Hand-over note after the visit to a garden-tool brand that sells through DIY chains.

**What they want.** A robotic lawn mower for family gardens, sold under their name and made for them under contract, 20,000 a year. Their buyers want the grass kept short without attending to it. Children and pets share the lawn.

**Targets**
- Swath at least 180 mm; at least 150 m² an hour before overlap.
- Cutting height adjustable by the owner without tools, over at least 8 mm around a 30 mm setting.
- Slopes to 20 degrees.
- 2.5 hours on a charge in regularly mown grass; 68 W rated power, 25.2 V battery.
- No larger than 650 x 450 x 280 mm and no heavier than 11 kg. One person carries it.
- It must notice an obstacle at a push of 25 N or less, and must stop cutting when lifted. Anyone must be able to stop it from above with one press.
- IP54. It lives outdoors in sun and rain all season.
- To be submitted to IEC 60335-2-107.

**What it must fit.** Their boundary wire and their dock stay as they are. The dock gives 29.4 V at 3 A through two contacts 28 mm apart, 118 mm above the ground, on a tongue 40 mm wide and 16 mm high that enters the mower's nose.

**Money.** 170 euros ex works with batteries, without dock. They compare quotes line by line, so parts count matters.

**Who makes it.** A plastics moulder with an assembly hall. Its largest press takes a part of 650 x 450 mm. It has no paint line, and assembly is by hand with electric screwdrivers.

---

**What the garden asks of the machine**

I plan on 9.1 kg. A 20 degree slope pulls back with 9.1 x 9.81 x sin 20° = 31 N. Grass drag, taken as 0.15 of the weight, adds about 13 N, so the drive must push 44 N. Carrying loads the grip with 89 N. The battery has to last 2.5 hours, and people must be kept from the blades on every side.

**1. Two driven wheels at the rear, two castors in front**

Driving the two rear wheels at different speeds also steers, so no steering gear is needed. Four driven wheels would add two gear motors of 0.7 kg each and scrub the turf in turns. The torque shows that two are enough:
- Wheels 224 mm over their studs need 44 x 0.112 / 2 = 2.5 N m each. The 150:1 planetary gear motors are rated at 4.5 N m.
- If one wheel does all the work in a turn, it needs 4.9 N m. That is above the rating but below the 9 N m peak, so it is allowed only briefly.
- At 137 degrees a second the mower travels 0.27 m/s, or 16 m/min.

Each wheel sits directly on its gearbox shaft. The tyre's middle is 24.5 mm outside the gearbox face, so half the weight bends the shaft with 45 x 0.0245 = 1.1 N m. Across the slope, up to 31 N of side force at the ground adds 31 x 0.112 = 3.5 N m. The gearbox's two ball bearings must take both together, which is to be tested. A separate axle would need more bearings and a coupling per side. The cost aim decides against it.

**2. Small swinging blades instead of a bar**

A rigid steel bar of 180 x 40 x 2 mm weighs 113 g and stores about 20 J at 3,500 rpm, all of which can go into a stone or a foot. A 2.5 g blade carries about 1.2 J and folds back. I use three blades of 35 x 18 x 0.6 mm, pivoted 73 mm from the centre. They sweep 200 mm and pull with about 28 N each. The brushless motor gives 0.12 N m, or 44 W at the shaft, and drives the disc without gears.

**3. Keeping feet and fingers away**

- The shell's side stands about 100 mm outside the blade circle, with its rim 60 mm above the ground.
- Inside it, a guard round the disc reaches 4 mm below the blades. In front its skirt is a comb with 5 mm gaps, which lets grass in.
- The guard hangs on the motor's cup, so its 4 mm stays the same at every cutting height.
- The skirt is only about 4 mm outside the blade tips. Twelve spokes, two rings and a gusset behind each tooth stiffen it.
- The test finger for small children is 5.6 mm thick. It would pass an 8 mm gap with 2.4 mm to spare and reach the blades; a 5 mm gap stops it. The sixteen gaps together open 16 x 5 = 80 mm, where 8 mm gaps would open 128 mm; whether enough grass enters is to be tested.
- Under the skirt 21 to 31 mm stay open, depending on the cutting height. A child's hand or a paw reaching 100 mm in under the rim could meet the blades there. Foot and finger probes must settle this before release; if they touch a blade, the rim or the skirt must come lower.

**4. Height: move the cutter, not the mower**

Raising the whole chassis would move the dock contacts away from 118 mm. Instead, motor, disc and guard slide as one cup in a guide tube 49.5 mm long, and two 8 mm posts stop the cup turning. An M12 x 1.75 screw moves it 10 mm in 5.7 turns. At 40 N and a friction of 0.2 the thread needs about 0.06 N m. Its 3 degree lead angle is below the friction angle, so it holds without a catch. A notched lever would need its own lock. The nut is a standard one, moulded into the cup's lid.

**5. The whole shell is the bumper**

A bumper strip with switches would feel only the side that it covers. I float the shell on four coil springs with ball joints, each about 1.6 N/mm sideways. A trip at 3 mm takes 4 x 1.6 x 3 = 19 N. Magnets in the shell move past three-axis Hall sensors, which tell a bump from a lift. The shell gives 4 mm forward, 6 mm back and 3 mm up or down before it meets a stop.

When the mower is carried by its tail, the springs must not overstretch. After 3 mm the tail handle bears under a ledge of the chassis, and washers under two posts near the nose catch under forks.

**6. Stopping it**

A red button 120 mm wide lies between the two lids. It opens a normally closed contact, so a broken wire stops the mower too. Off the ground, each castor drops 10 mm and takes a magnet away from a Hall switch. The button, or both castors hanging, clear a latch that cuts the motors' supply and shorts their windings. Only a key sets it again. A lift by the tail leaves the castors standing, so the processor clears the latch too when any of the Hall sensors feels the shell rise for 0.2 s. If the processor hangs, its watchdog resets it, and a reset clears the latch. This way depends on the processor's program, which has to be assessed with the mower.

**7. A dry box with shafts through it**

The chassis is a tub and a top, closed by eleven screws on a 4 mm foam cord squeezed to 2.5 mm. Lip seals close the wheel and cutter shafts, bonded seals sit under the screws that pierce the walls, and a membrane vent levels the pressure. There is no fan: the cutter motor's heat passes through windows in the cup's lid into the housing, and a thermistor reduces its current above 90 °C.

**8. Energy and wiring**

- Two packs of 25.2 V and 2.2 Ah hold 111 Wh. Over 2.5 hours that allows a mean of 44 W.
- Charge leads run along one wall and the front signal loom along the other.
- The cutter's cable has a loop for the height travel. Leads between the halves are long enough to plug with the top held 130 mm up.

**Making it at 20,000 a year**

Moulds pay at this volume, and most can open in a straight line.
- **Visible parts, ASA:** shell, top, lids, button, knob, caps. It withstands sun and is coloured through, as there is no paint line. The shell, 572 x 399 mm, fits the press in one piece.
- **Structure, glass-filled PP:** tub, wheels, motor cup and its lid, guard, battery cover. Walls are mostly 2.5 to 3 mm, with drafted ribs.
- **Glass-filled PA6:** motor pods and blade disc, where bolts or blades load the plastic hardest.
- **Acetal:** ball studs and height gauge.
- **Tyres:** TPE moulded round the wheel, driven by twelve keys on the rim.
- **Metal:** blades and castor forks stamped; castor stems, height screw, contacts and cutter hub turned; castor axles headed; springs coiled.
- **Seals:** foam gaskets die-cut, rubber parts pressed.
- **Bought:** motors, packs, bearings, shaft seals, switches, sensors, magnets and screws.

**Assembly**

1. Stretch the wiper on the guide tube. Build motor, cup, lid and screw as one unit and lower it in.
2. Push each wheel drive through the tub's wall from outside and bolt it to rivet nuts.
3. Fit castors, contacts, sensors, boards and looms.
4. Build the top aside with keypad, stop button and front board. Lay the cord, plug the leads and close.
5. Fit gauge and knob from above; hub, guard and disc from below.
6. Fit wheels, hatch, springs, shell, handle and rear lid.
7. Put in the packs and close their cover.

**Service**

- A blade comes off with one screw.
- A wheel comes off with its cap and one screw, but only after the shell, whose fender hangs in its way.
- The packs lie behind six screws under the floor.
- With its wheel off, a drive can be drawn out and unplugged without opening the chassis.

**Check against the brief**

| Target | Verdict |
|---|---|
| Swath 180 mm | Met: 200 mm |
| 150 m² an hour | Met: 0.268 x 0.2 x 3,600 = 193 m² |
| Height range 8 mm round 30 | Met: 25 to 35 mm |
| 20 degree slope | Torque met with both wheels pulling, with one alone only briefly; side load on the bearings, grip on wet grass and standing still without brakes to be tested |
| 2.5 hours | To be tested; holds only if the mean draw stays under 44 W; above that, the packs need cells of more capacity |
| 68 W, 25.2 V | Voltage met; power to be tested, as the cutter's 44 W leaves 24 W for losses, drives and electronics |
| 650 x 450 x 280 mm | Met: 572 x 399 x 252 mm |
| 11 kg, carried by one person | Estimated 9.1 kg, to be weighed; grip in the tail, whose screws and bosses are still to be worked out for 89 N |
| Obstacle at 25 N | 19 N by calculation head-on; corners to be tested |
| Stops when lifted; one press from above | Provided, for a lift by the tail through the processor's program, which is to be assessed; stopping time to be tested |
| IP54, sun and rain | To be tested |
| IEC 60335-2-107, children and pets | To be tested; reach under the skirt is open |
| Wire and dock | Contacts met: 28 mm apart at 118 mm; tongue has 8 mm all round in its window; wire sensing to be tested |
| Press, no paint, hand assembly | Press met: shell 572 x 399 mm in 650 x 450 mm. No paint met: coloured through. Assembly is by hand, but rivet nuts, blade inserts and bearings need more than screwdrivers; the hall must confirm the tools |
| 170 euros | Not costed; the parts list must be priced line by line before a quote; served by wheels on gearbox shafts, the standard height nut and mostly straight-opening moulds |

**Trade-offs and open points**

- The guard may bend an estimated 2 to 3 mm when it meets a root at full speed, out of about 4 mm. This needs a test. If a blade touches, the skirt must be stiffer or the blades shorter, for which the swath has 20 mm to spare.
- The wheels have no brake. Gearbox drag and shorted windings must hold the mower on a slope. Shorted windings only slow a roll, so drag alone must hold 31 x 0.112 / 2 = 1.7 N m per wheel. If a test at 20 degrees shows creep, the gear motors need brakes, at extra cost. Only 36 mm lie between the two motors' inner ends, and their cables fill most of it, so a motor with its brake may be hardly longer than the motor is now.
- Heavy grass will shorten the run.
- Without a fan, hot days may reduce cutting power. How much must be measured in full sun; if too little is left, the cup needs a better path for its heat.

The model that follows doesn't have any wheel brakes. We can't release it before the mower has stood still on a 20 degree slope.

design.py (build123d, millimetres) builds the pieces and their assembly, and ends with product, the parts list, where each made piece names the folder of its shop programs. Its other words: bodies: what moves as one, the first standing still; joins: how the copies of a body hold; joints: a tree, each at 0 in the pose drawn; holds_by: the pair that keeps a setting, or hand, or load; lifted: off the floor for this move; stops: copies that meet at the end of a range; couples: gears, screws, belts and cables; followers: pushed along until they touch; rolls: how it runs on the floor; springs: their two ends; cables: drawn only; order: each copy with the way it comes from, and how far; show: about six seconds of the product at work; along: threaded on before the wire is fixed; yearly: how many are made in a year; spec: the ratings, loads, sizes and flows of such a product; turn: leaves its place by turning; drives: what moves each axis. Part 1 of 4:

FILE: design.py
"""Robotic lawn mower, 572 x 399 x 250: a floating shell over a sealed chassis. The nose points to -x; the origin is on the ground under the drive axle."""

import functools
import math

from build123d import *


SIDES = (-1, 1)
LEAD_IN = 0.6  # chamfer at the mouth of a seat or bore

# Drive wheels; along a wheel, z runs outward from its inner face
AXLE_Z = 112
WHEEL_Y = 140
WHEEL_W = 41
TREAD_R, RIM_R, TRIM_R = 107, 103, 97
STUDS = 24
STUD_ROOT, STUD_TIP = 8, 5
TYRE_LIP = 4
RIM_Z, BEAD_R = 3, 102  # the tyre wraps round the rim's inner edge
TYRE_KEYS, TYRE_KEY_W, TYRE_KEY_R = 12, 2.4, 105  # ribs on the rim that drive the tyre
STAR_POINTS = 5
STAR_TURN = 95  # where a point of the star stands
KNEE_R, KNEE_Z = 65, 46
POCKET_R, POCKET_Z = 86, 37
WHEEL_WALL = 3
WHEEL_HUB_D, WHEEL_HUB_Z = 18, 12
WHEEL_PILOT_L, WHEEL_FIT = 6, 0.15  # the hub is centred on the shaft's round, ahead of its hexagon
CAP_R, CAP_TOP_R, CAP_H, CAP_WALL = 30, 24, 12, 2
CAP_FIELD_R, CAP_FIELD_H = 21.5, 0.4
CAP_LEG_W, CAP_LEG_T, CAP_LEG_L, CAP_BARB = 5, 1.4, 8.1, 0.8
HEAVY_WASHER_T = 2

# Shell
WALL = 3.2
SHELL_HALF = 199.5
SKIRT_Z = 60
CHIN = [(-470, 83), (-270, SKIRT_Z)]  # the skirt's rim sweeps up under the nose
SKIRT_LEAN = math.tan(math.radians(2))
TAIL_Z = 103
HEM_Z = 45  # the skin runs on below its rim, and is trimmed
# Style lines of the right half, station by station from the middle of the nose round to the foot of the tail.
# spine (x, z); frame, foot, bonnet, shoulder, valley, crease (x, y, z); hem (x, y); steps at bonnet and fender. None: on the flat side, or evenly between its neighbours
STATIONS = [
    ((-228, 239), (-254, 0, 235), (-273, 0, 226), (-377, 0, 186), (-390, 0, 179), (-396, 0, 119), (-408, 0, 106), (-413, 0), 0, 0),
    ((-226, 239), (-254, 15, 235), (-273, 17, 226), (-376, 29, 186), (-389, 30, 179), (-395, 31, 119), (-407, 31, 106), (-412, 31), 0, 0),
    ((-223, 240), (-254, 29, 235), (-273, 33, 226), (-374, 57, 186), (-387, 59, 179), (-393, 61, 119), (-404, 63, 106), (-409, 64), 0, 0),
    ((-220, 240), (-254, 39, 235), (-272, 45, 226), (-371, 81, 186), (-384, 87, 179), (-390, 91, 119), (-397, 94, 106), (-401, 96), 0, 0),
    ((-216, 241), (-252, 47, 235), (-270, 55, 226), (-364, 94, 187), (-376, 106, 179), (-381, 117, 119), (-386, 122, 106), (-390, 125), 1, 0),
    ((-211, 241), (-248, 54, 235), (-265, 64, 226), (-342, 102, 198), (-353, 123, 185), (-357, 141, 118), (-363, 149, 107), (-366, 152), 3, 0),
    ((-205, 242), (-241, 59, 236), (-255, 70, 227), (-312, 108, 211), (-322, 136, 192), (-328, 157, 118), (-333, 170, 106), (-335, 174), 3, 0),
    ((-197, 243), (-229, 63, 237), (-239, 74, 229), (-281, 114, 220), (-288, 145, 199), (-293, 167, 119), (-296, 185, 105), (-297, 189), 3, 0),
    ((-186, 244), (-212, 67, 239), (-219, 79, 231), (-250, 119, 224), (-255, 148, 205), (-258, 171, 120), (-259, 192, 103), (-260, 196), 3, 0),
    ((-172, 245), (-193, 72, 241), (-198, 84, 234), (-221, 121, 226), (-224, 146, 210), (-224, 172, 124), (-222, 197, 102), (-223, 200), 3, 0),
    ((-156, 246), (-173, 77, 243), (-177, 89, 237), (-194, 121, 227), (-196, 140, 217), (-195, 171, 132), (-190, None, 101), (-192, None), 2, 0),
    ((-139, 248), (-152, 82, 245), (-155, 94, 240), (-168, 118, 231), (-170, 135, 223), (-170, 167, 145), (-166, None, 111), (-170, None), 0, 0),
    ((-120, 249), (-130, 87, 247), (-132, 99, 243), None, (-145, 131, 229), (-148, 161, 165), (-144, None, 132), (-154, None), 0, 0),
    ((-99, 251), (-107, 92, 249), (-109, 104, 245), None, (-119, 129, 234), (-125, 153, 190), (-124, None, 163), (-142, None), 0, 0),
    ((-76, 252), (-81, 97, 251), (-83, 108, 247), None, (-90, 128, 239), (-98, 144, 215), (-103, None, 196), (-133, None), 0, 0),
    ((-49, 253), (-52, 102, 252), None, None, (-58, 128, 242), (-64, 139, 231), (-71, None, 220), (-125, None), 0, 0),
    ((-18, 253), (-19, 106, 252), None, None, None, (-25, 138, 241), (-28, None, 233), (-118, None), 0, 2),
    ((18, 253), (18, 109, 252), None, None, None, (16, 138, 242), (16, None, 236), (-111, None), 0, 2),
    ((58, 251), (56, 111, 249), None, None, None, (54, 138, 240), (54, None, 231), (-104, None), 0, 2),
    ((96, 245), (91, 113, 242), None, None, None, (85, 138, 233), (83, None, 221), (-97, None), 0, 0),
    ((126, 232), (117, 113, 229), None, None, None, (106, 137, 220), (103, None, 208), (-90, None), 0, 0),
    ((144, 210), (133, 113, 209), None, None, None, (117, 137, 200), (115, None, 191), (-83, None), 0, 0),
    ((152, 178), (140, 114, 178), None, None, None, (123, 137, 172), (119, None, 166), (-76, None), 0, 0),
    ((157, 138), (144, 115, 136), None, None, None, (127, 138, 131), (121, None, 128), (-68, None), 0, 0),
    ((162, 97), (148, 116, 94), None, None, None, (130, 138, 90), (123, None, 88), (-60, None), 0, 0),
]
CROWNS = (0, 0, 0, 7, 0, -1, 1.5, 0, 0, 1.5, 0)  # swell of each panel, from the spine outward
BONNET_RISE = 2.5  # the middle of the bonnet stands proud, between its two folds
CREASE_R = 2.5
SLICES = 4
ARCH = [(-116, 80), (-110, 112), (-100, 134), (-73, 170), (-29, 201), (17, 212), (65, 200), (90, 180), (104, 156)]
ARCH_END = (116, 151)
OPENING = [(-234, 42, 14), (-150, 65, 500), (30, 89, 900), (200, 90, 0)]
SILL_Z = 188
LIP_H, LIP_T, LIP_END = 3.5, 2, 100  # the opening's edge is turned down
GRIP_X, GRIP_HALF, GRIP_Z = 131, 46, 163  # the finger scoop in the tail
PORT_HALF, PORT_Z, PORT_H = 28, 118, 32  # window for the dock's tongue
EYE_Y, EYE_Z, EYE_D = 44, 128, 16  # windows of the infrared sensors
FLOAT, SWAY, TAIL_SWAY, HEAVE = (-4, 6), 5, 4, 3  # how far the shell gives: forward and back, aside at nose and tail, up and down

# Shell mounts
MOUNTS = [(x, s * y) for x, y in ((-285, 78), (40, 104)) for s in SIDES]
MOUNT_SPRING_D, MOUNT_WIRE, MOUNT_SPRING_L = 24.5, 2.5, 24
MOUNT_SPIGOT_D, MOUNT_SPIGOT_L, MOUNT_BARB = 19.8, 6, 0.25
BALL_D, BALL_Z, NECK_D = 10, 11, 7
SOCKET_D, SOCKET_FLANGE, SOCKET_H, SOCKET_BELOW = 15, 2, 11.5, 4
HALL_X, HALL_Y = -338, 34  # three-axis sensors under the shell's magnets tell each way of a bump from a lift
BUMP_MAGNETS = [(HALL_X, s * HALL_Y) for s in SIDES]
BUMP_MAGNET_D, BUMP_MAGNET_H = 10, 4
PEG_D, REAR_PEGS = 13.6, [(78, s * 106) for s in SIDES]  # these and the magnets' tubes land on the deck when the shell is pressed down
NOSE_RIBS = [s * y for y in (18, 56) for s in SIDES]  # meet the brim in a head-on bump
TETHER_X, TETHER_Y, TETHER_D, TETHER_PILOT = -298, 138.5, 11, 4.6  # posts of the shell that hang in forks of the chassis, with a washer under each
TETHERS = [(TETHER_X, s * TETHER_Y) for s in SIDES]
TETHER_WASHER_D, TETHER_WASHER_T, FORK_REACH = 25, 1.5, 142.5

# Carrying handle inside the shell's tail
HANDLE = (135.5, 151.5, 40)  # from x, to x, half width
HANDLE_Z, HANDLE_WALL, HANDLE_EAR_T = 105, 2.2, 3.2
HANDLE_SCREWS = [(147, s * 47) for s in SIDES]
LEDGE_X, LEDGE_RIB_T = 146.5, 2.4  # the chassis' ledge, under which the handle bears once it has raised the shell

# Chassis
TUB = [(-366, 75, 30), (-320, 120, 40), (131, 120, 30)]
TUB_NOSE, TUB_HALF = TUB[0][0], TUB[1][1]
TUB_WALL = 3
FLOOR_Z, SPLIT_Z, DECK_Z = 84, 150, 160
FLOOR_TOP = FLOOR_Z + TUB_WALL
BRIM, BRIM_T = 7.5, 3
GATE_TAB = (-150, 143)  # where both halves are filled
CORD_D, GROOVE_W, GROOVE_H = 4, 5, 2.5
NOSE_LUG = (-377, 0)
LUGS = [(x, s * y) for x, y in ((-350.5, 105.5), (-235, 131), (-90, 131), (55, 131), (142, 20)) for s in SIDES] + [NOSE_LUG]
LUG_Z = SPLIT_Z - 18
BOSS_D, PILOT_D, CLEAR_D = 8.4, 3.1, 4.4  # for thread-forming screws 3.9
SMALL_BOSS_D, SMALL_PILOT_D, SMALL_CLEAR_D = 6.4, 2.3, 3.2  # for thread-forming screws 2.9
BAY = (29, 87, 71.4)  # battery bay: from x, to x, half width
BAY_TOP = 143.5
BAY_SCREWS = [(x, s * y) for x, y in ((20.5, 45), (58, 81.5), (95.5, 45)) for s in SIDES]
BAY_SOCKETS = [(42, s * 48) for s in SIDES]
COVER_LAP, COVER_T = 14, 2.5
BAY_GASKET_W, BAY_GASKET_T, BAY_GASKET_SET = 4.5, 3, 2  # foam: width, free and squeezed
GASKET_T, GASKET_SET = 1.5, 1  # foam, under the motor pods
WASHER_T, WASHER_SET, BONDED_T = 1, 0.8, 1  # rubber washers, free and squeezed; bonded seals
SWITCH_AT, VENT_AT = (70, -103), (70, 102)
SWITCH_HOLE, SWITCH_PANEL_T = (19.4, 13), 1.4  # cut-out of a 21 x 15 rocker, whose latches take 2.5 of floor and gasket at most
VENT_D = 12
CELL_D, CELL_L, PACK_L = 18.4, 65, 70  # 18650 cells
PAD_T, PAD_HALF = 12, 35
GROMMET_HOLE, GROMMET_BORE = 12, 4.5
PACK_Z = FLOOR_Z + 0.2

# Console: the top of the upper chassis
TOP_WALL = 3
TOWER = [(-221, 37, 20), (-150, 57, 400), (30, 78, 800), (132, 80, 12)]
KNOB_DECK_Z, STOP_DECK_Z, TROUGH_Z = 216, 238, 218
TOWER_SIDE = [(-240, 100, 0), (-240, KNOB_DECK_Z, 0), (-95, KNOB_DECK_Z, 0), (-94, STOP_DECK_Z, 0), (-47.5, STOP_DECK_Z, 0), (-46.5, TROUGH_Z, 0), (-19, TROUGH_Z, 0), (-18, STOP_DECK_Z, 0), (60, 230, 400), (128, 211, 30), (138, 165, 0), (138, 100, 0)]
PANEL_AT, PANEL_TILT = (49, 0, 235), 7.5
PANEL = [(-60, 57, 11), (63, 52, 11)]
PANEL_T, PANEL_RIM, PANEL_LEDGE = 2.5, 4, 3.5
WELLS = [(120, s * 66) for s in SIDES]
WELL_D, WELL_Z = 17, 203
CATCH_D, CATCH_H = 6, 3  # catch magnets
KEEPER_H = 2.4  # head of the screw that each magnet draws
HATCH_CATCH, HATCH_CATCH_Z = (-209.5, 0), 222
RAIN_STEP, RAIN_Z = (-237, -217, 30), 221  # the step ahead of the hatch
RAIN_X, RAIN_DISH, RAIN_DISH_H = -227, (9, 19), 2  # a drop bridges the two electrodes in its dish
RAIN_PINS = [(RAIN_X, s * 4.5) for s in SIDES]
GUTTER, GUTTER_H = (-12, 104), 1.5  # beads along the console's edges

# Keypad; u runs down the panel's slope, from its middle
KEY_U, KEY_PITCH, KEY_SPAN = 1, 12.8, 17.5
KEYS = [(KEY_U + row * KEY_PITCH, col * KEY_SPAN) for row in range(5) for col in (-1, 0, 1) if (row, col) != (4, 0)] + [(KEY_U, s * 2 * KEY_SPAN) for s in SIDES]
KEY_L, KEY_W, KEY_PROUD = 8.5, 11.5, 0.8
MAT_T = 1
WINDOW_U, WINDOW_L, WINDOW_W = -23, 27, 52
DISPLAY_DROP = 8.7  # from the panel's face to the board
DISPLAY_BOARD = (-54, 58.5, 46)
DISPLAY_SCREWS = [(u, s * v) for u, v in ((-48, 40), (15, 40), (50, 36)) for s in SIDES]
LCD = (33, 58, 4.5)

# Lids and stop button
LID_WALL = 3
LID = [(-39, 67, 18), (40, 79, 500), (160, 80, 0)]
LID_SIDE = [(-80, 100, 0), (-80, 251.5, 0), (20, 251.5, 700), (98, 241, 130), (136, 222, 38), (149, 176, 0), (149, 100, 0)]
LID_RIM, LID_END_Z = 8, 191
LID_HINGE, LID_HINGE_Y = (-27, 235), 42
LID_RIBS_X, LID_RIBS_Y, LID_RIB_H, LID_RIB_END = (53, 103), 34, 1.8, 204
LID_BEVEL = 2.6
HATCH = [(-219, 38, 18), (-150, 54, 200), (-101, 56, 26)]
HATCH_SIDE = [(-260, 100, 0), (-260, 229.2, 0), (-160, 243, 900), (-64, 249, 0), (-64, 100, 0)]
HATCH_RIM = 6
HATCH_HINGE, HATCH_HINGE_Y = (-110, 233), 22
LID_OPENS = 100
LID_BRACE, HATCH_BRACE, BRACE_H = (-37.5, 10), (-180, -102.5), 3.5  # ribs that run from the knuckles
LID_EDGE, HATCH_EDGE = (-39.1, 243.5), (-100.8, 240.7)  # the corners that meet the stops
PIN_D, PIN_L = 3, 12
KNUCKLE_R, KNUCKLE_T, CHEEK_T = 4.5, 4, 3.4
STOP_X, STOP_L, STOP_W, STOP_TOP = -70, 44, 120, 252
STOP_WALL, STOP_TRAVEL = 2.5, 3
STOP_POSTS = [(STOP_X, s * 36) for s in SIDES]
STOP_POST_D, STOP_STEM_D, STOP_POST_Z = 7, 4.4, 225
STOP_COLLAR_T, STOP_COLLAR_H, STOP_SEAL_T = 2.1, 3, 1
STOP_SPRING_D, STOP_WIRE = 16.8, 1.1
STOP_BOARD_Z = 211.3  # the switch's plunger touches the button's stem, so a press on either end trips it too
STOP_BOARD_SCREWS = [(STOP_X, s * 17) for s in SIDES]

# Wheel drives
GEARBOX_Y = 136
GEARBOX_D, GEARBOX_L, GEARBOX_PCD, GEARBOX_PILOT = 42, 48, 35, 25  # size 42 face: four M4 on 35
WHEEL_MOTOR_D, WHEEL_MOTOR_L, ENCODER_L, ENCODER_SOCKET_H = 38, 56, 12, 2
WHEEL_SHAFT_D, WHEEL_SHAFT_AF = 12, 10
POD_FLANGE, POD_T = (38, 27), 3
POD_BOLTS = [(sx * 31, sz * 18) for sx in SIDES for sz in SIDES]
POD_SPIGOT_D, POD_SPIGOT_L, POD_HOLE_D = 46, 4, 46.5  # the pod's pilot in the tub's wall
RIVET_NUT_D, RIVET_NUT_HEAD, RIVET_NUT_L, RIVET_NUT_THREAD = 6, 9, 10.5, 4.5  # M4; its head stops the gasket's squeeze
POD_SEAT_Y, NOSE_SEAT_X = TUB_HALF - 0.2, TUB_NOSE + 0.2  # upright seats on the tub's leaning walls
POD_Z = POD_SEAT_Y + GASKET_SET - GEARBOX_Y
SEAL_D, SEAL_W = 22, 7  # lip seals DIN 3760

# Cutter, drawn at a height of 30
CUTTER_X = -175
CUT_Z, CUT_RANGE = 30, 5
BLADES, BLADE_R = 3, 73
BLADE_L, BLADE_W, BLADE_T, BLADE_EYE, BLADE_HOLE, BLADE_BEVEL = 35, 18, 0.6, 8.5, 6.3, 20
SHOULDER_D, SHOULDER_L = 6, 1
DISC_R, DISC_Z, DISC_T = 82, 32, 3
HUB_Z, HUB_WASHER_T = DISC_Z + DISC_T, 1.6
HUB_FLANGE_D, HUB_FLANGE_T, HUB_D, HUB_H, HUB_SPIGOT_D, HUB_SPIGOT_L, HUB_PCD, HUB_SET_Z = 38, 5, 18, 12, 12, 2.5, 28, 8.5
GUARD_R, GUARD_Z, GUARD_T, GUARD_LOW = 107, 54, 2.5, 26
GUARD_MOUTH, COMB_SLOTS, COMB_PITCH, COMB_GAP, COMB_FIN = 45, 16, 7.5, 5, 4.5  # in front the skirt is a comb, which lets grass in and keeps fingers out
GUARD_RIBS, GUARD_RINGS, GUARD_RIB_H, GUARD_RIB_FILLET = 12, (48, 78), 10, 0.8  # ribs under the roof hold the skirt off the blades when it meets a root
GUARD_SEAT_R, GUARD_SEAT_RIB_H = 42, 6  # round the screws they are lower
GUSSET_R, GUSSET_Z, GUSSET_BLEND = 93, 31, 20  # each rib sweeps down the skirt and ends over the blades
INSERT_D, INSERT_L, INSERT_HEAD_D, INSERT_HEAD_T = 5.6, 7.1, 7.9, 1.1  # headed heat-set insert M4: the hole for its knurl of 6.3
CUP_Z = GUARD_Z + GUARD_T
CUP_D, CUP_WALL, CUP_FLOOR, CUP_TOP = 80, 2.5, 3, 143
CUP_DRAFT = 0.6
CUP_FLANGE_T = 3
CUP_SCREW_R, GUARD_SCREW_R = 46.5, 32
GUIDE_Y, GUIDE_D = 58, 8
GUIDE_TOP, GUIDE_PLAY, GUIDE_WALL, GUIDE_SPARE = 112, 0.7, 3.2, 1
CUT_MOTOR_D, CUT_MOTOR_L, CUT_MOTOR_PCD, CUT_MOTOR_PILOT = 52, 62, 40, 25
CUT_SPINDLE_D, CUT_SHAFT_D, CUT_SHAFT_L, CUT_SHAFT_FLAT, CUT_TAP_L = 10, 8, 26, 7, 11  # the hub is drawn against the step from spindle to shaft
CUT_CABLE_AT = (27, 0)
GAUGE_AT, GAUGE_D, GAUGE_TICK, GAUGE_TICKS = (0, 33), 5.5, 2.5, 5  # a pin on the cup rises beside the knob, with a ring for each 2.5 of cutting height
LEAD_D, LEAD_PITCH = 12, 1.75  # height screw M12
NUT_AF, NUT_H, NUT_Z = 18, 10.8, 152
LEAD_TIP_Z, LEAD_SHOULDER_Z = NUT_Z - CUT_RANGE, NUT_Z + NUT_H + CUT_RANGE  # the nut runs from a washer on the tip to the shoulder
JOURNAL_Z, LEAD_RING_Z, LEAD_TOP_Z = 200, 208, 226
LEAD_BODY_D, JOURNAL_D, JOURNAL_SQUARE = 16, 10, 7.5
KNOB_D, KNOB_H, KNOB_Z = 48, 14, KNOB_DECK_Z + 1

# Castors
CASTOR_X, CASTOR_Y = -330, 72
CASTORS = [(CASTOR_X, s * CASTOR_Y) for s in SIDES]
ROLLER_R, ROLLER_W, TRAIL = 35, 28, 20
FORK_T, FORK_GAP, FORK_TOP, FORK_BEND = 2, 29, 77, 2.5
FORK_FRONT, FORK_BACK, FORK_EYE_R = -12, 14, 10
AXLE_D, AXLE_HEAD_D, AXLE_HEAD_T, AXLE_L = 8, 12, 2.5, 37
CLIP_GROOVE, CLIP_T, AXLE_GROOVE, AXLE_CLIP_T = 6, 0.7, 7, 0.9  # E-clips DIN 6799, 6 on the stem and 7 on the axle
BEARING_D, BEARING_BORE, BEARING_W = 22, 8, 7  # 608-2RS
BEARINGS_Z, SPACER_L = (85, 102), 10
TOWER_D, TOWER_TOP = BEARING_D + 5.6, BEARINGS_Z[1] + BEARING_W
STEM_COLLAR_D, STEM_THREAD, STEM_THREAD_L = 12, 6, 10
STEM_AF, STEM_FLAT_L = 10, 6  # for a spanner
DROP, STEM_TOP = 10, 140.5  # off the ground a castor slides down in its bearings, and takes the magnet in its stem from under a Hall switch

# Boards and sensors
BOARD_T = 1.6
MAIN_AT, MAIN_BOARD = (-76, 0, 98), (94, 200)
MAIN_SCREWS = [(sx * 41, y) for sx in SIDES for y in (-94, 0, 94)]
FRONT_AT, FRONT_BOARD = (-330, 0, 149), (40, 154)
FRONT_SCREWS = [(sx * 14, sy * 54) for sx in SIDES for sy in SIDES]
STOP_BOARD = (30, 44)
TAIL_AT, TAIL_BOARD = (115, 0, 107), (22, 44)
TAIL_SCREWS = [(0, s * 17) for s in SIDES]
TAIL_HALL, TAIL_PLUG = (8, 0), (-6, 0)  # beside the handle's magnet
COILS = [(-345, s * 30) for s in SIDES]
COIL_D, COIL_H = 10, 14
COIL_SCREWS = [(x + 8.6, y) for x, y in COILS]
CONTACT_Y, CONTACT_D, CONTACT_L, CONTACT_THREAD, CONTACT_THREAD_L = 14, 8, 20, 4, 15
CLAMP_NUT_H = 3.2  # each terminal lies between two nuts, so no plastic carries the contact's pressure
SENSOR_D = 12  # M12 x 1 barrel
MAIN_PLUGS = {"battery left": (36, -82), "battery right": (36, -60), "wheel left": (35, -24), "wheel right": (35, 24), "cutter": (-38, -23), "charger": (-38, -64), "front": (-38, 52), "switch": (0.5, -92), "display": (16, 76), "stop": (-16, 76), "tail": (33, 79)}
FRONT_PLUGS = {"main": (13, -22), "rain": (13, 18), "coil left": (-13, 22), "coil right": (-13, -22), "eye left": (13, 42), "eye right": (13, -42)}
DISPLAY_PLUG, STOP_PLUG = (-30, 36), (-10, 10)
STOP_SWITCH_X, STOP_SWITCH_PINS, STOP_SWITCH_HOLE = 2.5, (-8, 0.8, 8), 1.3
PLUG_H = 8
RIB_T, RIB_H = 2.1, 8
WALL_RIBS = (-295, -235, -165, -95, -55, 55, 95)
CLIPS = [(x, s * 104) for x in (-270, -200, -135) for s in SIDES]


def tan(degrees):
    return math.tan(math.radians(degrees))


def polar(r, degrees):
    return r * math.cos(math.radians(degrees)), r * math.sin(math.radians(degrees))


def both(half):
    """A symmetric outline, from the corners of its half at +y."""
    return [*half, *((x, -y, r) for x, y, r in reversed(half))]


def oblong(x0, x1, half, r=0):
    return both([(x0, half, r), (x1, half, r)])


def outline(corners, grow=0):
    """The face within corners (x, y, radius), larger by grow all round."""
    points = [Vector(x, y) for x, y, _ in corners]
    hand = math.copysign(1, sum(a.cross(b).Z for a, b in zip(points, points[1:] + points[:1])))
    runs = []
    for before, p, after, (*_, r) in zip(points[-1:] + points, points, points[1:] + points[:1], corners):
        u, v = (p - before).normalized(), (after - p).normalized()
        p += (u + v).cross(Vector(0, 0, hand)) * (grow / (1 + u.dot(v)))
        r = r and max(r + grow * math.copysign(1, hand * u.cross(v).Z), 0.2)
        half_turn = math.radians(u.get_angle(v)) / 2
        reach = r * math.tan(half_turn)
        runs.append((p - u * reach, p + (v - u).normalized() * r * (1 / math.cos(half_turn) - 1), p + v * reach) if r else (p,))
    edges = []
    for run, following in zip(runs, runs[1:] + runs[:1]):
        edges += [Edge.make_three_point_arc(*run)] if len(run) > 1 else []
        edges.append(Edge.make_line(run[-1], following[0]))
    return Face(Wire(edges))


def block(corners, z0, z1, grow=0, draft=1):
    """An outline at z0, drawn to z1, toward which it narrows by the draft."""
    face = outline(corners, grow).moved(Pos(0, 0, z0))
    if not draft:
        return Solid.extrude(face, (0, 0, z1 - z0))
    far = outline(corners, grow - abs(z1 - z0) * tan(draft)).moved(Pos(0, 0, z1))
    return Solid.make_loft([face.outer_wire(), far.outer_wire()], ruled=True)


def across(corners, grow=0, half=300):
    """A side outline (x, z, radius), drawn right across the mower."""
    return Solid.extrude(Plane.XZ.offset(-half) * outline(corners, grow), (0, -2 * half, 0))


def post(d, z0, z1, draft=0):
    """A boss or hole of diameter d at z0, narrowing toward z1 by the draft."""
    plane, h = Plane((0, 0, z0), x_dir=(1, 0, 0), z_dir=(0, 0, z1 - z0)), abs(z1 - z0)
    return Solid.make_cone(d / 2, d / 2 - h * tan(draft), h, plane) if draft else Solid.make_cylinder(d / 2, h, plane)


def mouth(d, z, way, size=LEAD_IN):
    """The lead-in of a bore of diameter d, which opens at z and runs up (1) or down (-1)."""
    return post(d + 2 * size, z, z + way * (size + 0.2), 45)


def turned(profile):
    """A solid of revolution about z, from its corners (r, z) or (r, z, radius)."""
    return Solid.revolve(Plane.XZ * outline([(*p, 0)[:3] for p in profile]), 360, Axis.Z)


def hexagon(flats):
    return [(*polar(flats / math.sqrt(3), 60 * k), 0) for k in range(6)]


def centred(size, r=3):
    return oblong(-size[0] / 2, size[0] / 2, size[1] / 2, r)


def facing(at, way):
    """A place whose z points that way; its x lies level."""
    return Plane(at, x_dir=(1, 0, 0) if not way[0] else (0, way[0], 0), z_dir=way).location


CUT, KEEP = Mode.SUBTRACT, Mode.INTERSECT
DOWN, AHEAD = (0, 0, -1), (-1, 0, 0)
PANEL_PLACE = Location(PANEL_AT, (0, PANEL_TILT, 0))
SOCKET_Z = DECK_Z + MOUNT_SPRING_L + BALL_Z - SOCKET_BELOW
BRIM_Z = SPLIT_Z - GROOVE_H - TUB_WALL
PEG_Z, TETHER_Z, HANDLE_TOP = DECK_Z + HEAVE, BRIM_Z - HEAVE, LUG_Z - HEAVE


def style_points(station):
    """The control points of one station, with the lines that it leaves open filled in."""
    spine, frame, foot, bonnet, shoulder, valley, crease, hem, *steps = station
    side = lambda y, z: SHELL_HALF - SKIRT_LEAN * (z - SKIRT_Z) if y is None else y
    frame, valley = Vector(frame), Vector(valley)
    shoulder = Vector(shoulder) if shoulder else frame + (valley - frame) * 0.78
    foot = Vector(foot) if foot else frame + (shoulder - frame) * 0.3
    bonnet = Vector(bonnet) if bonnet else foot + (shoulder - foot) * 0.4
    crease = Vector(crease[0], side(*crease[1:]), crease[2])
    ledge = bonnet + (shoulder - bonnet).normalized() * min(6, (shoulder - bonnet).length * 0.45) - Vector(0, 0, steps[0])
    rib = valley + (crease - valley) * 0.27 + Vector(0, 0, steps[1])
    groove = valley + (crease - valley) * 0.42 - Vector(0, 0, steps[1] / 4)
    return [Vector(spine[0], 0, spine[1]), frame, foot, bonnet, ledge, shoulder, valley, rib, groove, crease, Vector(hem[0], side(hem[1], HEM_Z), HEM_Z)]


@functools.cache
def style_net():
    """Faired slices through the stations: each is the corners of its panels, with a crown point between every two."""
    rows = [style_points(s) for s in STATIONS]
    rows = [[Vector(p.X, -p.Y, p.Z) for p in rows[1]], *rows, [2 * p - q for p, q in zip(rows[-1], rows[-2])], rows[-1]]
    rows[0][0] = 2 * rows[1][0] - rows[2][0]
    net = []
    for k in range(SLICES * (len(STATIONS) - 1) + 1):
        i, t = k // SLICES, k % SLICES / SLICES
        weights = ((1 - t) ** 3, 3 * t**3 - 6 * t * t + 4, 3 * (t + t * t - t**3) + 1, t**3)
        corners = [sum((p * (w / 6) for p, w in zip(line, weights)), Vector()) for line in zip(*rows[i : i + 4])]
        proud = Vector(0, 0, BONNET_RISE * min(max((9.5 - k) / 2, 0), 1))
        corners[3:6] = [p + proud for p in corners[3:6]]
        points = [corners[0]]
        for n, (a, b) in enumerate(zip(corners, corners[1:])):
            middle = (a + b) / 2
            if n == 0:
                middle += (Vector(a.X, middle.Y, a.Z) - middle) * min(k / 32, 1)
            points += [middle + Vector(0, 0, CROWNS[n + 1] * min((b - a).length / 60, 1) ** 2 * (n != 5)) + proud * 0.3 * (n == 2), b]
        net.append(points)
    return net


@functools.cache
def skin(depth):
    """The shell's outside as a solid, or the room that lies depth inside it."""
    net, wires = style_net(), []
    hem_end, crease_end = net[-1][-1], net[-1][-3]
    tail_plane = Plane(hem_end, z_dir=(crease_end - hem_end).cross(Vector(0, 1, 0)))
    for k, row in enumerate(net):
        before = net[k - 1] if k else [Vector(p.X, -p.Y, p.Z) for p in net[1]]
        along = [b - a for a, b in zip(before, net[min(k + 1, len(net) - 1)])]
        normals = [(along[n] + along[n + 1]).cross(row[n] - row[n + 1]).normalized() for n in range(len(row) - 1)]
        normals[-2:] = [along[-3].cross(row[-3] - row[-1]).normalized() if k < 40 else Vector(0, -1, -SKIRT_LEAN).normalized()] * 2
        points = [p + (a + b) * (depth / (1 + a.dot(b))) for p, a, b in zip(row, [normals[0], *normals], [*normals, normals[-1]])]
        points = [Vector(p.X, p.Y * bool(k and n), HEM_Z if n == len(row) - 1 else p.Z) for n, p in enumerate(points)]
        if k == len(net) - 1:
            points[-1] = Vector(hem_end.X, points[-1].Y, HEM_Z)
            points = [p - Vector(0, 0, (p - hem_end).dot(tail_plane.z_dir) / tail_plane.z_dir.Z) for p in points]
        toward = lambda a, b: a + (b - a).normalized() * min(CREASE_R, (b - a).length * 0.6)
        edges, start = [], points[0]
        for n in range(2, len(points) - 1, 2):
            end, onward = toward(points[n], points[n - 1]), toward(points[n], points[n + 1])
            edges += [Edge.make_bezier(start, points[n - 1], end), Edge.make_bezier(end, points[n], onward)]
            start = onward
        wires.append(Wire([*edges, Edge.make_bezier(start, *points[-2:])]))
    half = Shell.make_loft(wires).faces()
    faces = [*half, *(f.mirror(Plane.XZ) for f in half)]
    rim = [e for f in faces for e in f.edges()]
    across = Edge.make_line(points[-1], Vector(points[-1].X, -points[-1].Y, HEM_Z))
    for plane in (Plane.XY.offset(HEM_Z), tail_plane):
        faces.append(Face(Wire([across, *(e for e in rim if all(abs(plane.to_local_coords(e @ t).Z) < 1e-4 for t in (0, 0.5, 1)))])))
    return Solid(Shell(faces)).fix()


@functools.cache
def under_rim():
    """All that lies below the shell's rim: skirt, wheel arches and tail."""
    x, z = ARCH_END
    with BuildPart() as under:
        with BuildSketch(Plane.XZ):
            with BuildLine():
                Polyline((x, z), (x + 2, TAIL_Z), (220, TAIL_Z), (220, 20), (CHIN[0][0], 20), CHIN[0])
                TangentArc(*CHIN[::-1], tangent=(-1, 0))
                Line(CHIN[1], (-133, SKIRT_Z))
                heel = TangentArc((-133, SKIRT_Z), ARCH[0], tangent=(1, 0.25))
                arch = Spline(*ARCH, tangents=(heel % 1, (0.45, -1)))
                hook = TangentArc(ARCH[-1], (x - 5, z), tangent=arch % 1)
                Line(hook @ 1, (x, z))
            make_face()
        extrude(amount=260, both=True)
        with BuildSketch(Plane.YZ.offset(x - 6)) as corner:  # the fenders' rounded lower corners
            with BuildLine():
                Polyline((168, TAIL_Z), (168, 90), (215, 90), (215, TAIL_Z + 24), (196.4, TAIL_Z + 24))
                TangentArc((168, TAIL_Z), (196.4, TAIL_Z + 24), tangent=(1, 0.06))
            make_face()
        ear = extrude(amount=25)
        mirror(ear, Plane.XZ)
        add(block(oblong(-150, x + 4, TUB_HALF + 5), TAIL_Z, 260, draft=0), mode=CUT)  # the arches are in the sides only
    return under.part


def opening():
    return block(both(OPENING), SILL_Z, 300, draft=-2)


def opening_lip():
    band = block(both(OPENING), SILL_Z, 300, LIP_T, -2) & block(oblong(-300, LIP_END, 150), 200, 290, draft=-1)
    return band - skin(WALL).moved(Pos(0, 0, -LIP_H))


def grip(grow=0):
    """The finger scoop in the tail, under the lid's end."""
    sections = [(GRIP_Z, GRIP_X + 24, GRIP_HALF + 6), (SILL_Z - 6, GRIP_X + 2, GRIP_HALF), (SILL_Z + 40, GRIP_X - 2, GRIP_HALF + 4)]
    wires = [outline([(x, half, 4), (x + 40, half + 50, 0), (x + 40, -half - 50, 0), (x, -half, 4)], grow).outer_wire().moved(Pos(0, 0, z - grow * (z < SILL_Z) * 0.6)) for z, x, half in sections]
    return Solid.make_loft(wires, ruled=True)


def nose_windows():
    """The windows for the dock's tongue and the infrared sensors, widening forward"""
    with BuildPart() as windows:
        with Locations(facing((-380, 0, PORT_Z), AHEAD)):
            add(block(oblong(-PORT_HALF, PORT_HALF, PORT_H / 2, 6), 0, 100, draft=-2))
        with Locations(*[facing((-380, s * EYE_Y, EYE_Z), AHEAD) for s in SIDES]):
            add(post(EYE_D, 0, 100, -2))
    return windows.part


@functools.cache
def shell_body():
    return skin(0) - grip()


@functools.cache
def shell_room():
    with BuildPart() as room:
        add(skin(WALL))
        add(grip(WALL), mode=CUT)
        add(opening_lip(), mode=CUT)
        with Locations(*MOUNTS):  # tubes for the rubber sockets
            add(post(SOCKET_D + 4, SOCKET_Z + SOCKET_FLANGE, 270, -0.6) - post(SOCKET_D, SOCKET_Z + SOCKET_FLANGE, 270, 0.6), mode=CUT)
        with Locations(*BUMP_MAGNETS):  # gusseted tubes for the bump magnets
            seat = PEG_Z + BUMP_MAGNET_H
            peg = post(PEG_D, PEG_Z, 230, -0.6) + block(oblong(-16, 16, 0.65), seat + 6, 230, draft=-0.6)
            add(peg - post(BUMP_MAGNET_D + 0.2, PEG_Z, seat) - post(BUMP_MAGNET_D - 1, seat, 230, 0.6), mode=CUT)
        with Locations(*REAR_PEGS):
            add(post(PEG_D - 2, PEG_Z, 260, -0.55) - post(PEG_D - 5, PEG_Z, 260, 0.55), mode=CUT)
        with Locations(*[(0, y) for y in NOSE_RIBS]):
            add(block(oblong(-420, TUB_NOSE - BRIM - FLOAT[1] - 0.1, 0.7), BRIM_Z, 200, draft=-0.6), mode=CUT)
        with Locations(*[Location((x, y, 0), (0, 0, math.copysign(90, y))) for x, y in TETHERS]):  # each is tied to the flank by a web
            tether = post(TETHER_D, TETHER_Z, 215, -0.55) + block(oblong(0, 30, 0.7), TETHER_Z + 1, 215, draft=-0.55)
            add(tether - post(TETHER_PILOT, TETHER_Z, 215, 0.5), mode=CUT)
        with Locations(*HANDLE_SCREWS):  # bosses of the handle, under the finger scoop
            boss = post(BOSS_D - 0.4, HANDLE_TOP, SILL_Z - 8, -0.55) + block(oblong(0, 12, 0.8), HANDLE_TOP + 1, SILL_Z - 8, draft=-0.55)
            add(boss - post(PILOT_D + 0.1, HANDLE_TOP, SILL_Z - 8, 0.5), mode=CUT)
    return room.part


def hollowed(body, room):
    """The wall between a body and its room, which stand on the same flat underside."""
    soles = [[f for f in shape.faces() if f.geom_type == GeomType.PLANE and f.center().Z < TAIL_Z] for shape in (body, room)]
    skins = [f for shape, sole in zip((body, room), soles) for f in shape.faces() if f not in sole]
    return Solid(Shell(skins + [rim for f in soles[0] for rim in f.cut(*soles[1]).faces()])).fix()


def make_shell():
    with BuildPart() as shell:
        add(hollowed(shell_body(), shell_room()))
        add(under_rim(), mode=CUT)
        add(opening(), mode=CUT)
        add(nose_windows(), mode=CUT)
    return shell.part


HANDLE_MAGNET = ((HANDLE[0] + HANDLE[1]) / 2, 0, HANDLE_Z + HANDLE_WALL)


def make_handle():
    """A trough with an ear at each end, and the seat of the magnet that reports a lift"""
    x0, x1, half = HANDLE
    with BuildPart() as handle:
        add(block(oblong(*HANDLE, 3), HANDLE_TOP, HANDLE_Z))
        fillet(handle.edges().group_by(Axis.Z)[0], 2.2)
        add(block(oblong(x0, x1, HANDLE_SCREWS[1][1] + 5, 3), HANDLE_TOP, HANDLE_TOP - HANDLE_EAR_T))
        add(block(oblong(*HANDLE, 3), HANDLE_TOP, HANDLE_MAGNET[2], -HANDLE_WALL), mode=CUT)
        with Locations(*[(0, s * (BUMP_MAGNET_D / 2 + 0.85)) for s in SIDES]):
            add(block(oblong(x0 + 1.5, x1 - 1.5, 0.75), HANDLE_MAGNET[2], HANDLE_TOP - 12, draft=0.6))
        with Locations(*[(HANDLE_MAGNET[0], s * half / 2) for s in SIDES]):  # drains
            add(post(5, HANDLE_Z, HANDLE_MAGNET[2]), mode=CUT)
        with Locations(*HANDLE_SCREWS):
            add(post(CLEAR_D, HANDLE_TOP, HANDLE_TOP - HANDLE_EAR_T), mode=CUT)
    return handle.part


def star_pocket(grow=0):
    """One of the five sunk facets of a wheel's face."""
    half = [(CAP_R + 3.5, 16, 0), (*polar(KNEE_R, 29), 0), (*polar(POCKET_R + 2, 21), 0)]
    corners = [*half, (POCKET_R + 8, 0, 70), *((x, -y, r) for x, y, r in reversed(half))]
    return block(corners, KNEE_Z + 0.5, POCKET_Z - grow, grow * 1.03, 13)


def star_ray(base, ridge):
    """A tapering ridge between two quadrilaterals, each given by two corners (r, half width, z)."""
    return Solid.make_loft([Wire.make_polygon([a, b, (b[0], -b[1], b[2]), (a[0], -a[1], a[2])]) for a, b in (base, ridge)], ruled=True)


def wheel_rib(corners):
    """A drafted rib behind a wheel's face, from its corners (r, z)"""
    return Solid.make_loft([Wire.make_polygon([(r, s * (0.8 + (z - WHEEL_HUB_Z) * tan(0.7)), z) for r, z in corners]) for s in SIDES], ruled=True)


def tyre_key():
    return block(oblong(RIM_R - 1.5, TYRE_KEY_R, TYRE_KEY_W / 2), RIM_Z, WHEEL_W - TYRE_LIP, draft=0.6)


def make_drive_wheel():
    step, seat, catch = WHEEL_W - TYRE_LIP, CAP_R + 0.3, WHEEL_W - CAP_LEG_L + 0.1
    under = WHEEL_W - WHEEL_WALL
    with BuildPart() as room:
        add(turned([(0, RIM_Z), (RIM_R - 2.6, RIM_Z), (RIM_R - 3, step - 3), (TRIM_R - 3, step - 3), (TRIM_R - 3.2, under), (POCKET_R, under + 1), (KNEE_R, KNEE_Z - WHEEL_WALL), (seat + 2, under + 2.4), (seat + 1, under), (0, under)]))
        with PolarLocations(0, STAR_POINTS, STAR_TURN):
            add(star_pocket(WHEEL_WALL), mode=CUT)
            add(star_ray([(29, 12.6, catch - 1), (79, 2.2, catch - 1)], [(29.5, 10, 42), (78, 1.2, 37)]) - post(2 * seat + 3, 0, KNEE_Z))
            add(wheel_rib([(7, WHEEL_HUB_Z + 2), (10, WHEEL_HUB_Z + 2), (seat + 1.5, catch), (seat + 1.5, under + 1), (7, under + 1)]), mode=CUT)  # from the hub to the ring under the cap
        with PolarLocations(0, STAR_POINTS, STAR_TURN + 180 / STAR_POINTS):  # from that ring to the rim
            add(wheel_rib([(seat + 2, catch + 1), (KNEE_R, WHEEL_HUB_Z), (RIM_R, WHEEL_HUB_Z - 6), (RIM_R, KNEE_Z), (seat + 2, KNEE_Z)]), mode=CUT)
        add(turned([(seat, catch), (seat + 2.8, catch), (seat + 3, KNEE_Z), (seat - 0.2, KNEE_Z)]), mode=CUT)  # the ring that the cap's barbs catch on
        add(post(WHEEL_HUB_D - 0.8, WHEEL_HUB_Z, WHEEL_W, -0.8), mode=CUT)
    with BuildPart() as wheel:
        add(turned([(0, RIM_Z), (RIM_R + 0.4, RIM_Z), (RIM_R, step), (TRIM_R, step), (TRIM_R - 0.2, WHEEL_W - 0.6), (TRIM_R - 0.8, WHEEL_W), (POCKET_R, WHEEL_W + 1), (KNEE_R, KNEE_Z), (seat + 0.2, WHEEL_W + 2.5), (seat, WHEEL_W), (0, WHEEL_W)]))
        with PolarLocations(0, STAR_POINTS, STAR_TURN):
            add(star_pocket(), mode=CUT)
            add(star_ray([(33, 15, POCKET_Z - 0.5), (84, 4, POCKET_Z - 0.5)], [(33.4, 12, 44.5), (82, 2.5, 39.5)]))
        with PolarLocations(0, TYRE_KEYS):
            add(tyre_key())
        add(room.part, mode=CUT)
        pilot, socket = WHEEL_SHAFT_D + WHEEL_FIT, WHEEL_HUB_Z + WHEEL_PILOT_L
        add(block(hexagon(WHEEL_SHAFT_AF + WHEEL_FIT), socket, under, draft=0), mode=CUT)  # parallel socket for the gearbox's hexagon
        add(post(pilot, WHEEL_HUB_Z, socket) + mouth(pilot, WHEEL_HUB_Z, 1) + post(pilot, socket, socket + 1.2, 45), mode=CUT)
        add(post(5.5, under, WHEEL_W), mode=CUT)
        add(leg_sectors(0.3, WHEEL_W, under, 0) & (post(2 * CAP_R + 0.4, under, WHEEL_W) - post(2 * (CAP_R - CAP_LEG_T - 0.9), under, WHEEL_W)), mode=CUT)
    return wheel.part


def leg_sectors(play, top, bottom, draft=1):
    """The widths of a hub cap's five legs, or with play of their slots."""
    with BuildPart() as sectors:
        with PolarLocations(0, STAR_POINTS, STAR_TURN + 180 / STAR_POINTS):
            add(block(oblong(CAP_R - 6, CAP_R + 5, CAP_LEG_W / 2 + play), top, bottom, draft=draft))
    return sectors.part


def make_tyre():
    step = WHEEL_W - TYRE_LIP
    with BuildPart() as tyre:
        add(post(2 * TREAD_R, 0, WHEEL_W))
        chamfer(tyre.edges().filter_by(GeomType.CIRCLE), 1)
        with PolarLocations(0, STUDS):
            stud = both([(TREAD_R - 2, STUD_ROOT / 2 + 0.5, 0), (AXLE_Z, STUD_TIP / 2, 1)])
            add(block(stud, 1.5, WHEEL_W - 1.5, draft=0))
        add(turned([(0, 0), (BEAD_R, 0), (BEAD_R, RIM_Z), (RIM_R + 0.4, RIM_Z), (RIM_R, step), (TRIM_R, step), (TRIM_R - 0.2, WHEEL_W - 0.6), (TRIM_R + 0.6, WHEEL_W), (0, WHEEL_W)]), mode=CUT)
        with PolarLocations(0, TYRE_KEYS):
            add(tyre_key(), mode=CUT)
    return tyre.part


CAP_EDGE = CAP_R - 0.1
CAP_LEG_FACE = [(CAP_EDGE, 0), (CAP_R, 0.35 - CAP_LEG_L), (CAP_R + CAP_BARB, -CAP_LEG_L - 0.8)]  # a barb lets go over its ramp of 35 degrees


def pry_notch():
    """For the screwdriver that levers a hub cap off"""
    return block(oblong(CAP_R - 5, CAP_R + 3, 3), 0, 4, draft=3).moved(Rot(0, 0, STAR_TURN + 2 * 360 / STAR_POINTS))


def make_hub_cap():
    inside, tip = CAP_EDGE - CAP_LEG_T, -CAP_LEG_L - 3.8
    with BuildPart() as cap:
        add(turned([(0, 0), (CAP_EDGE, 0), (CAP_EDGE - 0.1, 3, 2), (CAP_TOP_R, CAP_H, 2), (0, CAP_H)]))
        add(turned([(0, 0), (inside, 0), (CAP_EDGE - CAP_WALL, 2.5), (CAP_TOP_R - 1.1, CAP_H - CAP_WALL, 1), (0, CAP_H - CAP_WALL)]), mode=CUT)
        add(post(2 * CAP_FIELD_R, CAP_H, CAP_H - CAP_FIELD_H, 45), mode=CUT)
        add(pry_notch(), mode=CUT)
        leg = [(inside, 0), *CAP_LEG_FACE, (CAP_R + CAP_BARB - 0.05, -CAP_LEG_L - 1.3), (CAP_R - 0.5, tip), (inside + 0.15, tip)]
        add(turned(leg) & leg_sectors(0, 0, tip))  # snap legs
    return cap.part


def knuckle(hinge, y, thick, root_z):
    """A hinge lug on the axis (x, z), thickening toward its root."""
    x, z = hinge
    way = math.copysign(1, root_z - z)
    side = [(x - KNUCKLE_R - 1, root_z, 0), (x - KNUCKLE_R, z - way * KNUCKLE_R, KNUCKLE_R - 0.3), (x + KNUCKLE_R, z - way * KNUCKLE_R, KNUCKLE_R - 0.3), (x + KNUCKLE_R + 1, root_z, 0)]
    return across(side) & block(oblong(x - 9, x + 9, thick / 2), z - way * KNUCKLE_R, root_z, -0.05, -0.55).moved(Pos(0, y, 0))


def hinge_bore(hinge, d):
    return post(d, -75, 75).moved(facing((hinge[0], 0, hinge[1]), (0, 1, 0)))


def flap_room(plan, side):
    return block(both(plan), 250, 180, -LID_WALL, -1) & across(side, -LID_WALL)


def flap(plan, side, rim, hinge, hinge_y, brace, keepers, keeper_z):
    """A lid: a curved sheet with a turned-down rim, two braced knuckles, and posts for the screws that its magnets draw."""
    with BuildPart() as lid:
        add(block(both(plan), 250, 180, draft=-1))
        add(block(both(plan), 250, 260))
        add(across(side), mode=KEEP)
        top = [f for f in lid.faces() if abs(f.normal_at().Y) < 1e-4 and f.normal_at().Z > 0.1]
        chamfer([e for f in top for e in f.edges() if sum(e in g.edges() for g in top) == 1 and e.center().Z > 182], LID_BEVEL)
        add(across(side, -rim), mode=CUT)
        add(flap_room(plan, side), mode=CUT)
        within = across(side, -LID_WALL / 2)
        for s in SIDES:
            add(knuckle(hinge, s * hinge_y, KNUCKLE_T, 255) & within)
            add(block(oblong(*brace, 0.7), 228, 255, draft=-0.6).moved(Pos(0, s * hinge_y)) & (within - across(side, -LID_WALL - BRACE_H)))
        for x, y in keepers:
            add(post(SMALL_BOSS_D, keeper_z, 250, -0.6).moved(Pos(x, y)) & within)
            add(post(SMALL_PILOT_D + 0.05, keeper_z, 250, 0.5).moved(Pos(x, y)) & across(side, -LID_WALL + 0.6), mode=CUT)
        add(hinge_bore(hinge, PIN_D + 0.25) & block(oblong(-200, 0, hinge_y + 4), 200, 260, draft=0), mode=CUT)
    return lid.part


def make_rear_lid():
    with BuildPart() as lid:
        add(flap(LID, LID_SIDE, LID_RIM, LID_HINGE, LID_HINGE_Y, LID_BRACE, WELLS, WELL_Z + KEEPER_H))
        layer = across(LID_SIDE, -LID_WALL / 2) - across(LID_SIDE, -LID_WALL - LID_RIB_H)
        for s in SIDES:
            add(block(oblong(LID[0][0] + 1.5, LID[-1][0], 0.5), LID_RIB_END, 255, draft=-0.55).moved(Pos(0, s * LID_RIBS_Y)) & layer)
        for x, half in zip(LID_RIBS_X, (LID[1][1] - 1.8, LID_RIBS_Y)):
            add(block(oblong(x - 0.65, x + 0.65, half), 228, 255, draft=-0.6) & layer)
        add(block(oblong(100, 200, 100), 150, LID_END_Z, draft=0), mode=CUT)
    return lid.part

def make_hatch():
    with BuildPart() as hatch:
        add(flap(HATCH, HATCH_SIDE, HATCH_RIM, HATCH_HINGE, HATCH_HINGE_Y, HATCH_BRACE, [HATCH_CATCH], HATCH_CATCH_Z + KEEPER_H))
    return hatch.part


STOP_PLAN = oblong(STOP_X - STOP_L / 2, STOP_X + STOP_L / 2, STOP_W / 2, STOP_L / 2 - 0.5)


def make_stop_button():
    foot, roof = STOP_DECK_Z + STOP_TRAVEL, STOP_TOP - STOP_WALL
    with BuildPart() as button:
        add(block(STOP_PLAN, foot, STOP_TOP, draft=2))
        chamfer(button.edges().group_by(Axis.Z)[-1], 2.4)
        add(block(STOP_PLAN, foot, roof - 1.5, -STOP_WALL + 0.3, 2), mode=CUT)
        add(block(STOP_PLAN, roof - 1.5, roof, -STOP_WALL, 45), mode=CUT)
        add(block(STOP_PLAN, STOP_TOP, STOP_TOP - 0.4, -5, 30), mode=CUT)  # the sunk field of its face
        with Locations(*STOP_POSTS):  # guide posts
            add(post(STOP_POST_D - 0.3, STOP_POST_Z, roof, -0.5))
            add(post(SMALL_PILOT_D + 0.05, STOP_POST_Z, roof, 0.5), mode=CUT)
        with Locations((STOP_X, 0)):  # stem that works the switch
            add(post(STOP_STEM_D - 0.5, STOP_POST_Z, roof, -0.6))
    return button.part


STOP_GUIDES = [*((x, y, STOP_POST_D) for x, y in STOP_POSTS), (STOP_X, 0, STOP_STEM_D)]
STOP_LIP_Z = STOP_COLLAR_H + 2


def make_stop_seal():
    """A strip that lies on z = 0, with a wiper over each of the stop button's guides"""
    with BuildPart() as seal:
        add(block(oblong(STOP_X - 9.5, STOP_X + 9.5, STOP_POSTS[1][1] + 9.5, 9), 0, STOP_SEAL_T, draft=0))
        for x, y, d in STOP_GUIDES:
            grip, lip, top = d / 2 + STOP_COLLAR_T - 0.4, d / 2 - 0.3, STOP_COLLAR_H + 1.2
            with Locations((x, y)):
                add(turned([(0, 0), (grip + 1.5, 0), (grip + 1.5, top, 0.8), (lip + 2.2, top), (lip + 0.7, STOP_LIP_Z + 0.3), (0, STOP_LIP_Z + 0.3)]))
                add(turned([(0, 0), (grip, 0), (grip, STOP_COLLAR_H), (lip + 1.1, STOP_COLLAR_H), (lip, STOP_LIP_Z), (lip, STOP_LIP_Z + 1), (0, STOP_LIP_Z + 1)]), mode=CUT)
    return seal.part


def spring_spigot():
    """Stands on z = 0 in the end coils of a mount's spring, which grip it and catch behind its barb"""
    r, barb = MOUNT_SPIGOT_D / 2, 1.5 * MOUNT_WIRE
    return turned([(0, 0), (r, 0), (r, barb), (r + MOUNT_BARB, barb), (r + MOUNT_BARB, barb + 0.4), (r - 0.5, MOUNT_SPIGOT_L), (0, MOUNT_SPIGOT_L)])


def under_panel(depth):
    """All that lies more than depth under the keypad's face."""
    return block(oblong(-120, 120, 120), -depth, -90, draft=0).moved(PANEL_PLACE)


PANEL_PLAN = [(PANEL_AT[0] + u * math.cos(math.radians(PANEL_TILT)), y, r) for u, y, r in both(PANEL)]


@functools.cache
def console(depth):
    """The tower that stands in the shell's opening, or the room that lies depth inside it."""
    with BuildPart() as tower:
        add(block(both(TOWER), 245, SPLIT_Z + 1 - 2 * depth, -depth - 1.5, -1.2))
        add(across(TOWER_SIDE, -depth), mode=KEEP)
        for back, top in ((RAIN_STEP[1], RAIN_Z), (RAIN_STEP[1] + 16, KNOB_DECK_Z)):
            add(block(oblong(RAIN_STEP[0], back, RAIN_STEP[2], 5), RAIN_Z, SPLIT_Z + 1 - 2 * depth, -depth, -1.2) & block(oblong(-300, 0, 60), top - depth, 100, draft=0))
        add(block(PANEL_PLAN, 250, 195, PANEL_RIM - depth - 0.8, -2) & under_panel(depth * 2))
        scoop = [(GRIP_X - 12, 260, 0), (GRIP_X - 11, 202, 14), (GRIP_X - 7, 178, 10), (GRIP_X + 4, 162, 0), (170, 162, 0), (170, 260, 0)]
        flare = both([(100, GRIP_HALF + 7, 0), (GRIP_X - 3, GRIP_HALF + 7, 0), (GRIP_X + 37, GRIP_HALF + 57, 0)])
        add(across(scoop, depth) & block(flare, 150, 270, depth, -2), mode=CUT)
        with Locations(*WELLS):
            add(post(WELL_D + 2 * depth, WELL_Z - depth, 240, -1.5), mode=CUT)
    return tower.part


def hinge_stop(hinge, edge):
    """Where a lid's near edge (x, z) comes to lie when the lid is open."""
    reach = Vector(edge[0] - hinge[0], 0, edge[1] - hinge[1]).rotate(Axis.Y, math.copysign(LID_OPENS, edge[0] - hinge[0]))
    return hinge[0] + reach.X, hinge[1] + reach.Z


def gate_tab(rise):
    x, y = GATE_TAB
    return block([(x - 16, TUB_HALF + 6, 0), (x + 16, TUB_HALF + 6, 0), (x + 7, y, 1), (x - 7, y, 1)], SPLIT_Z, SPLIT_Z + rise)
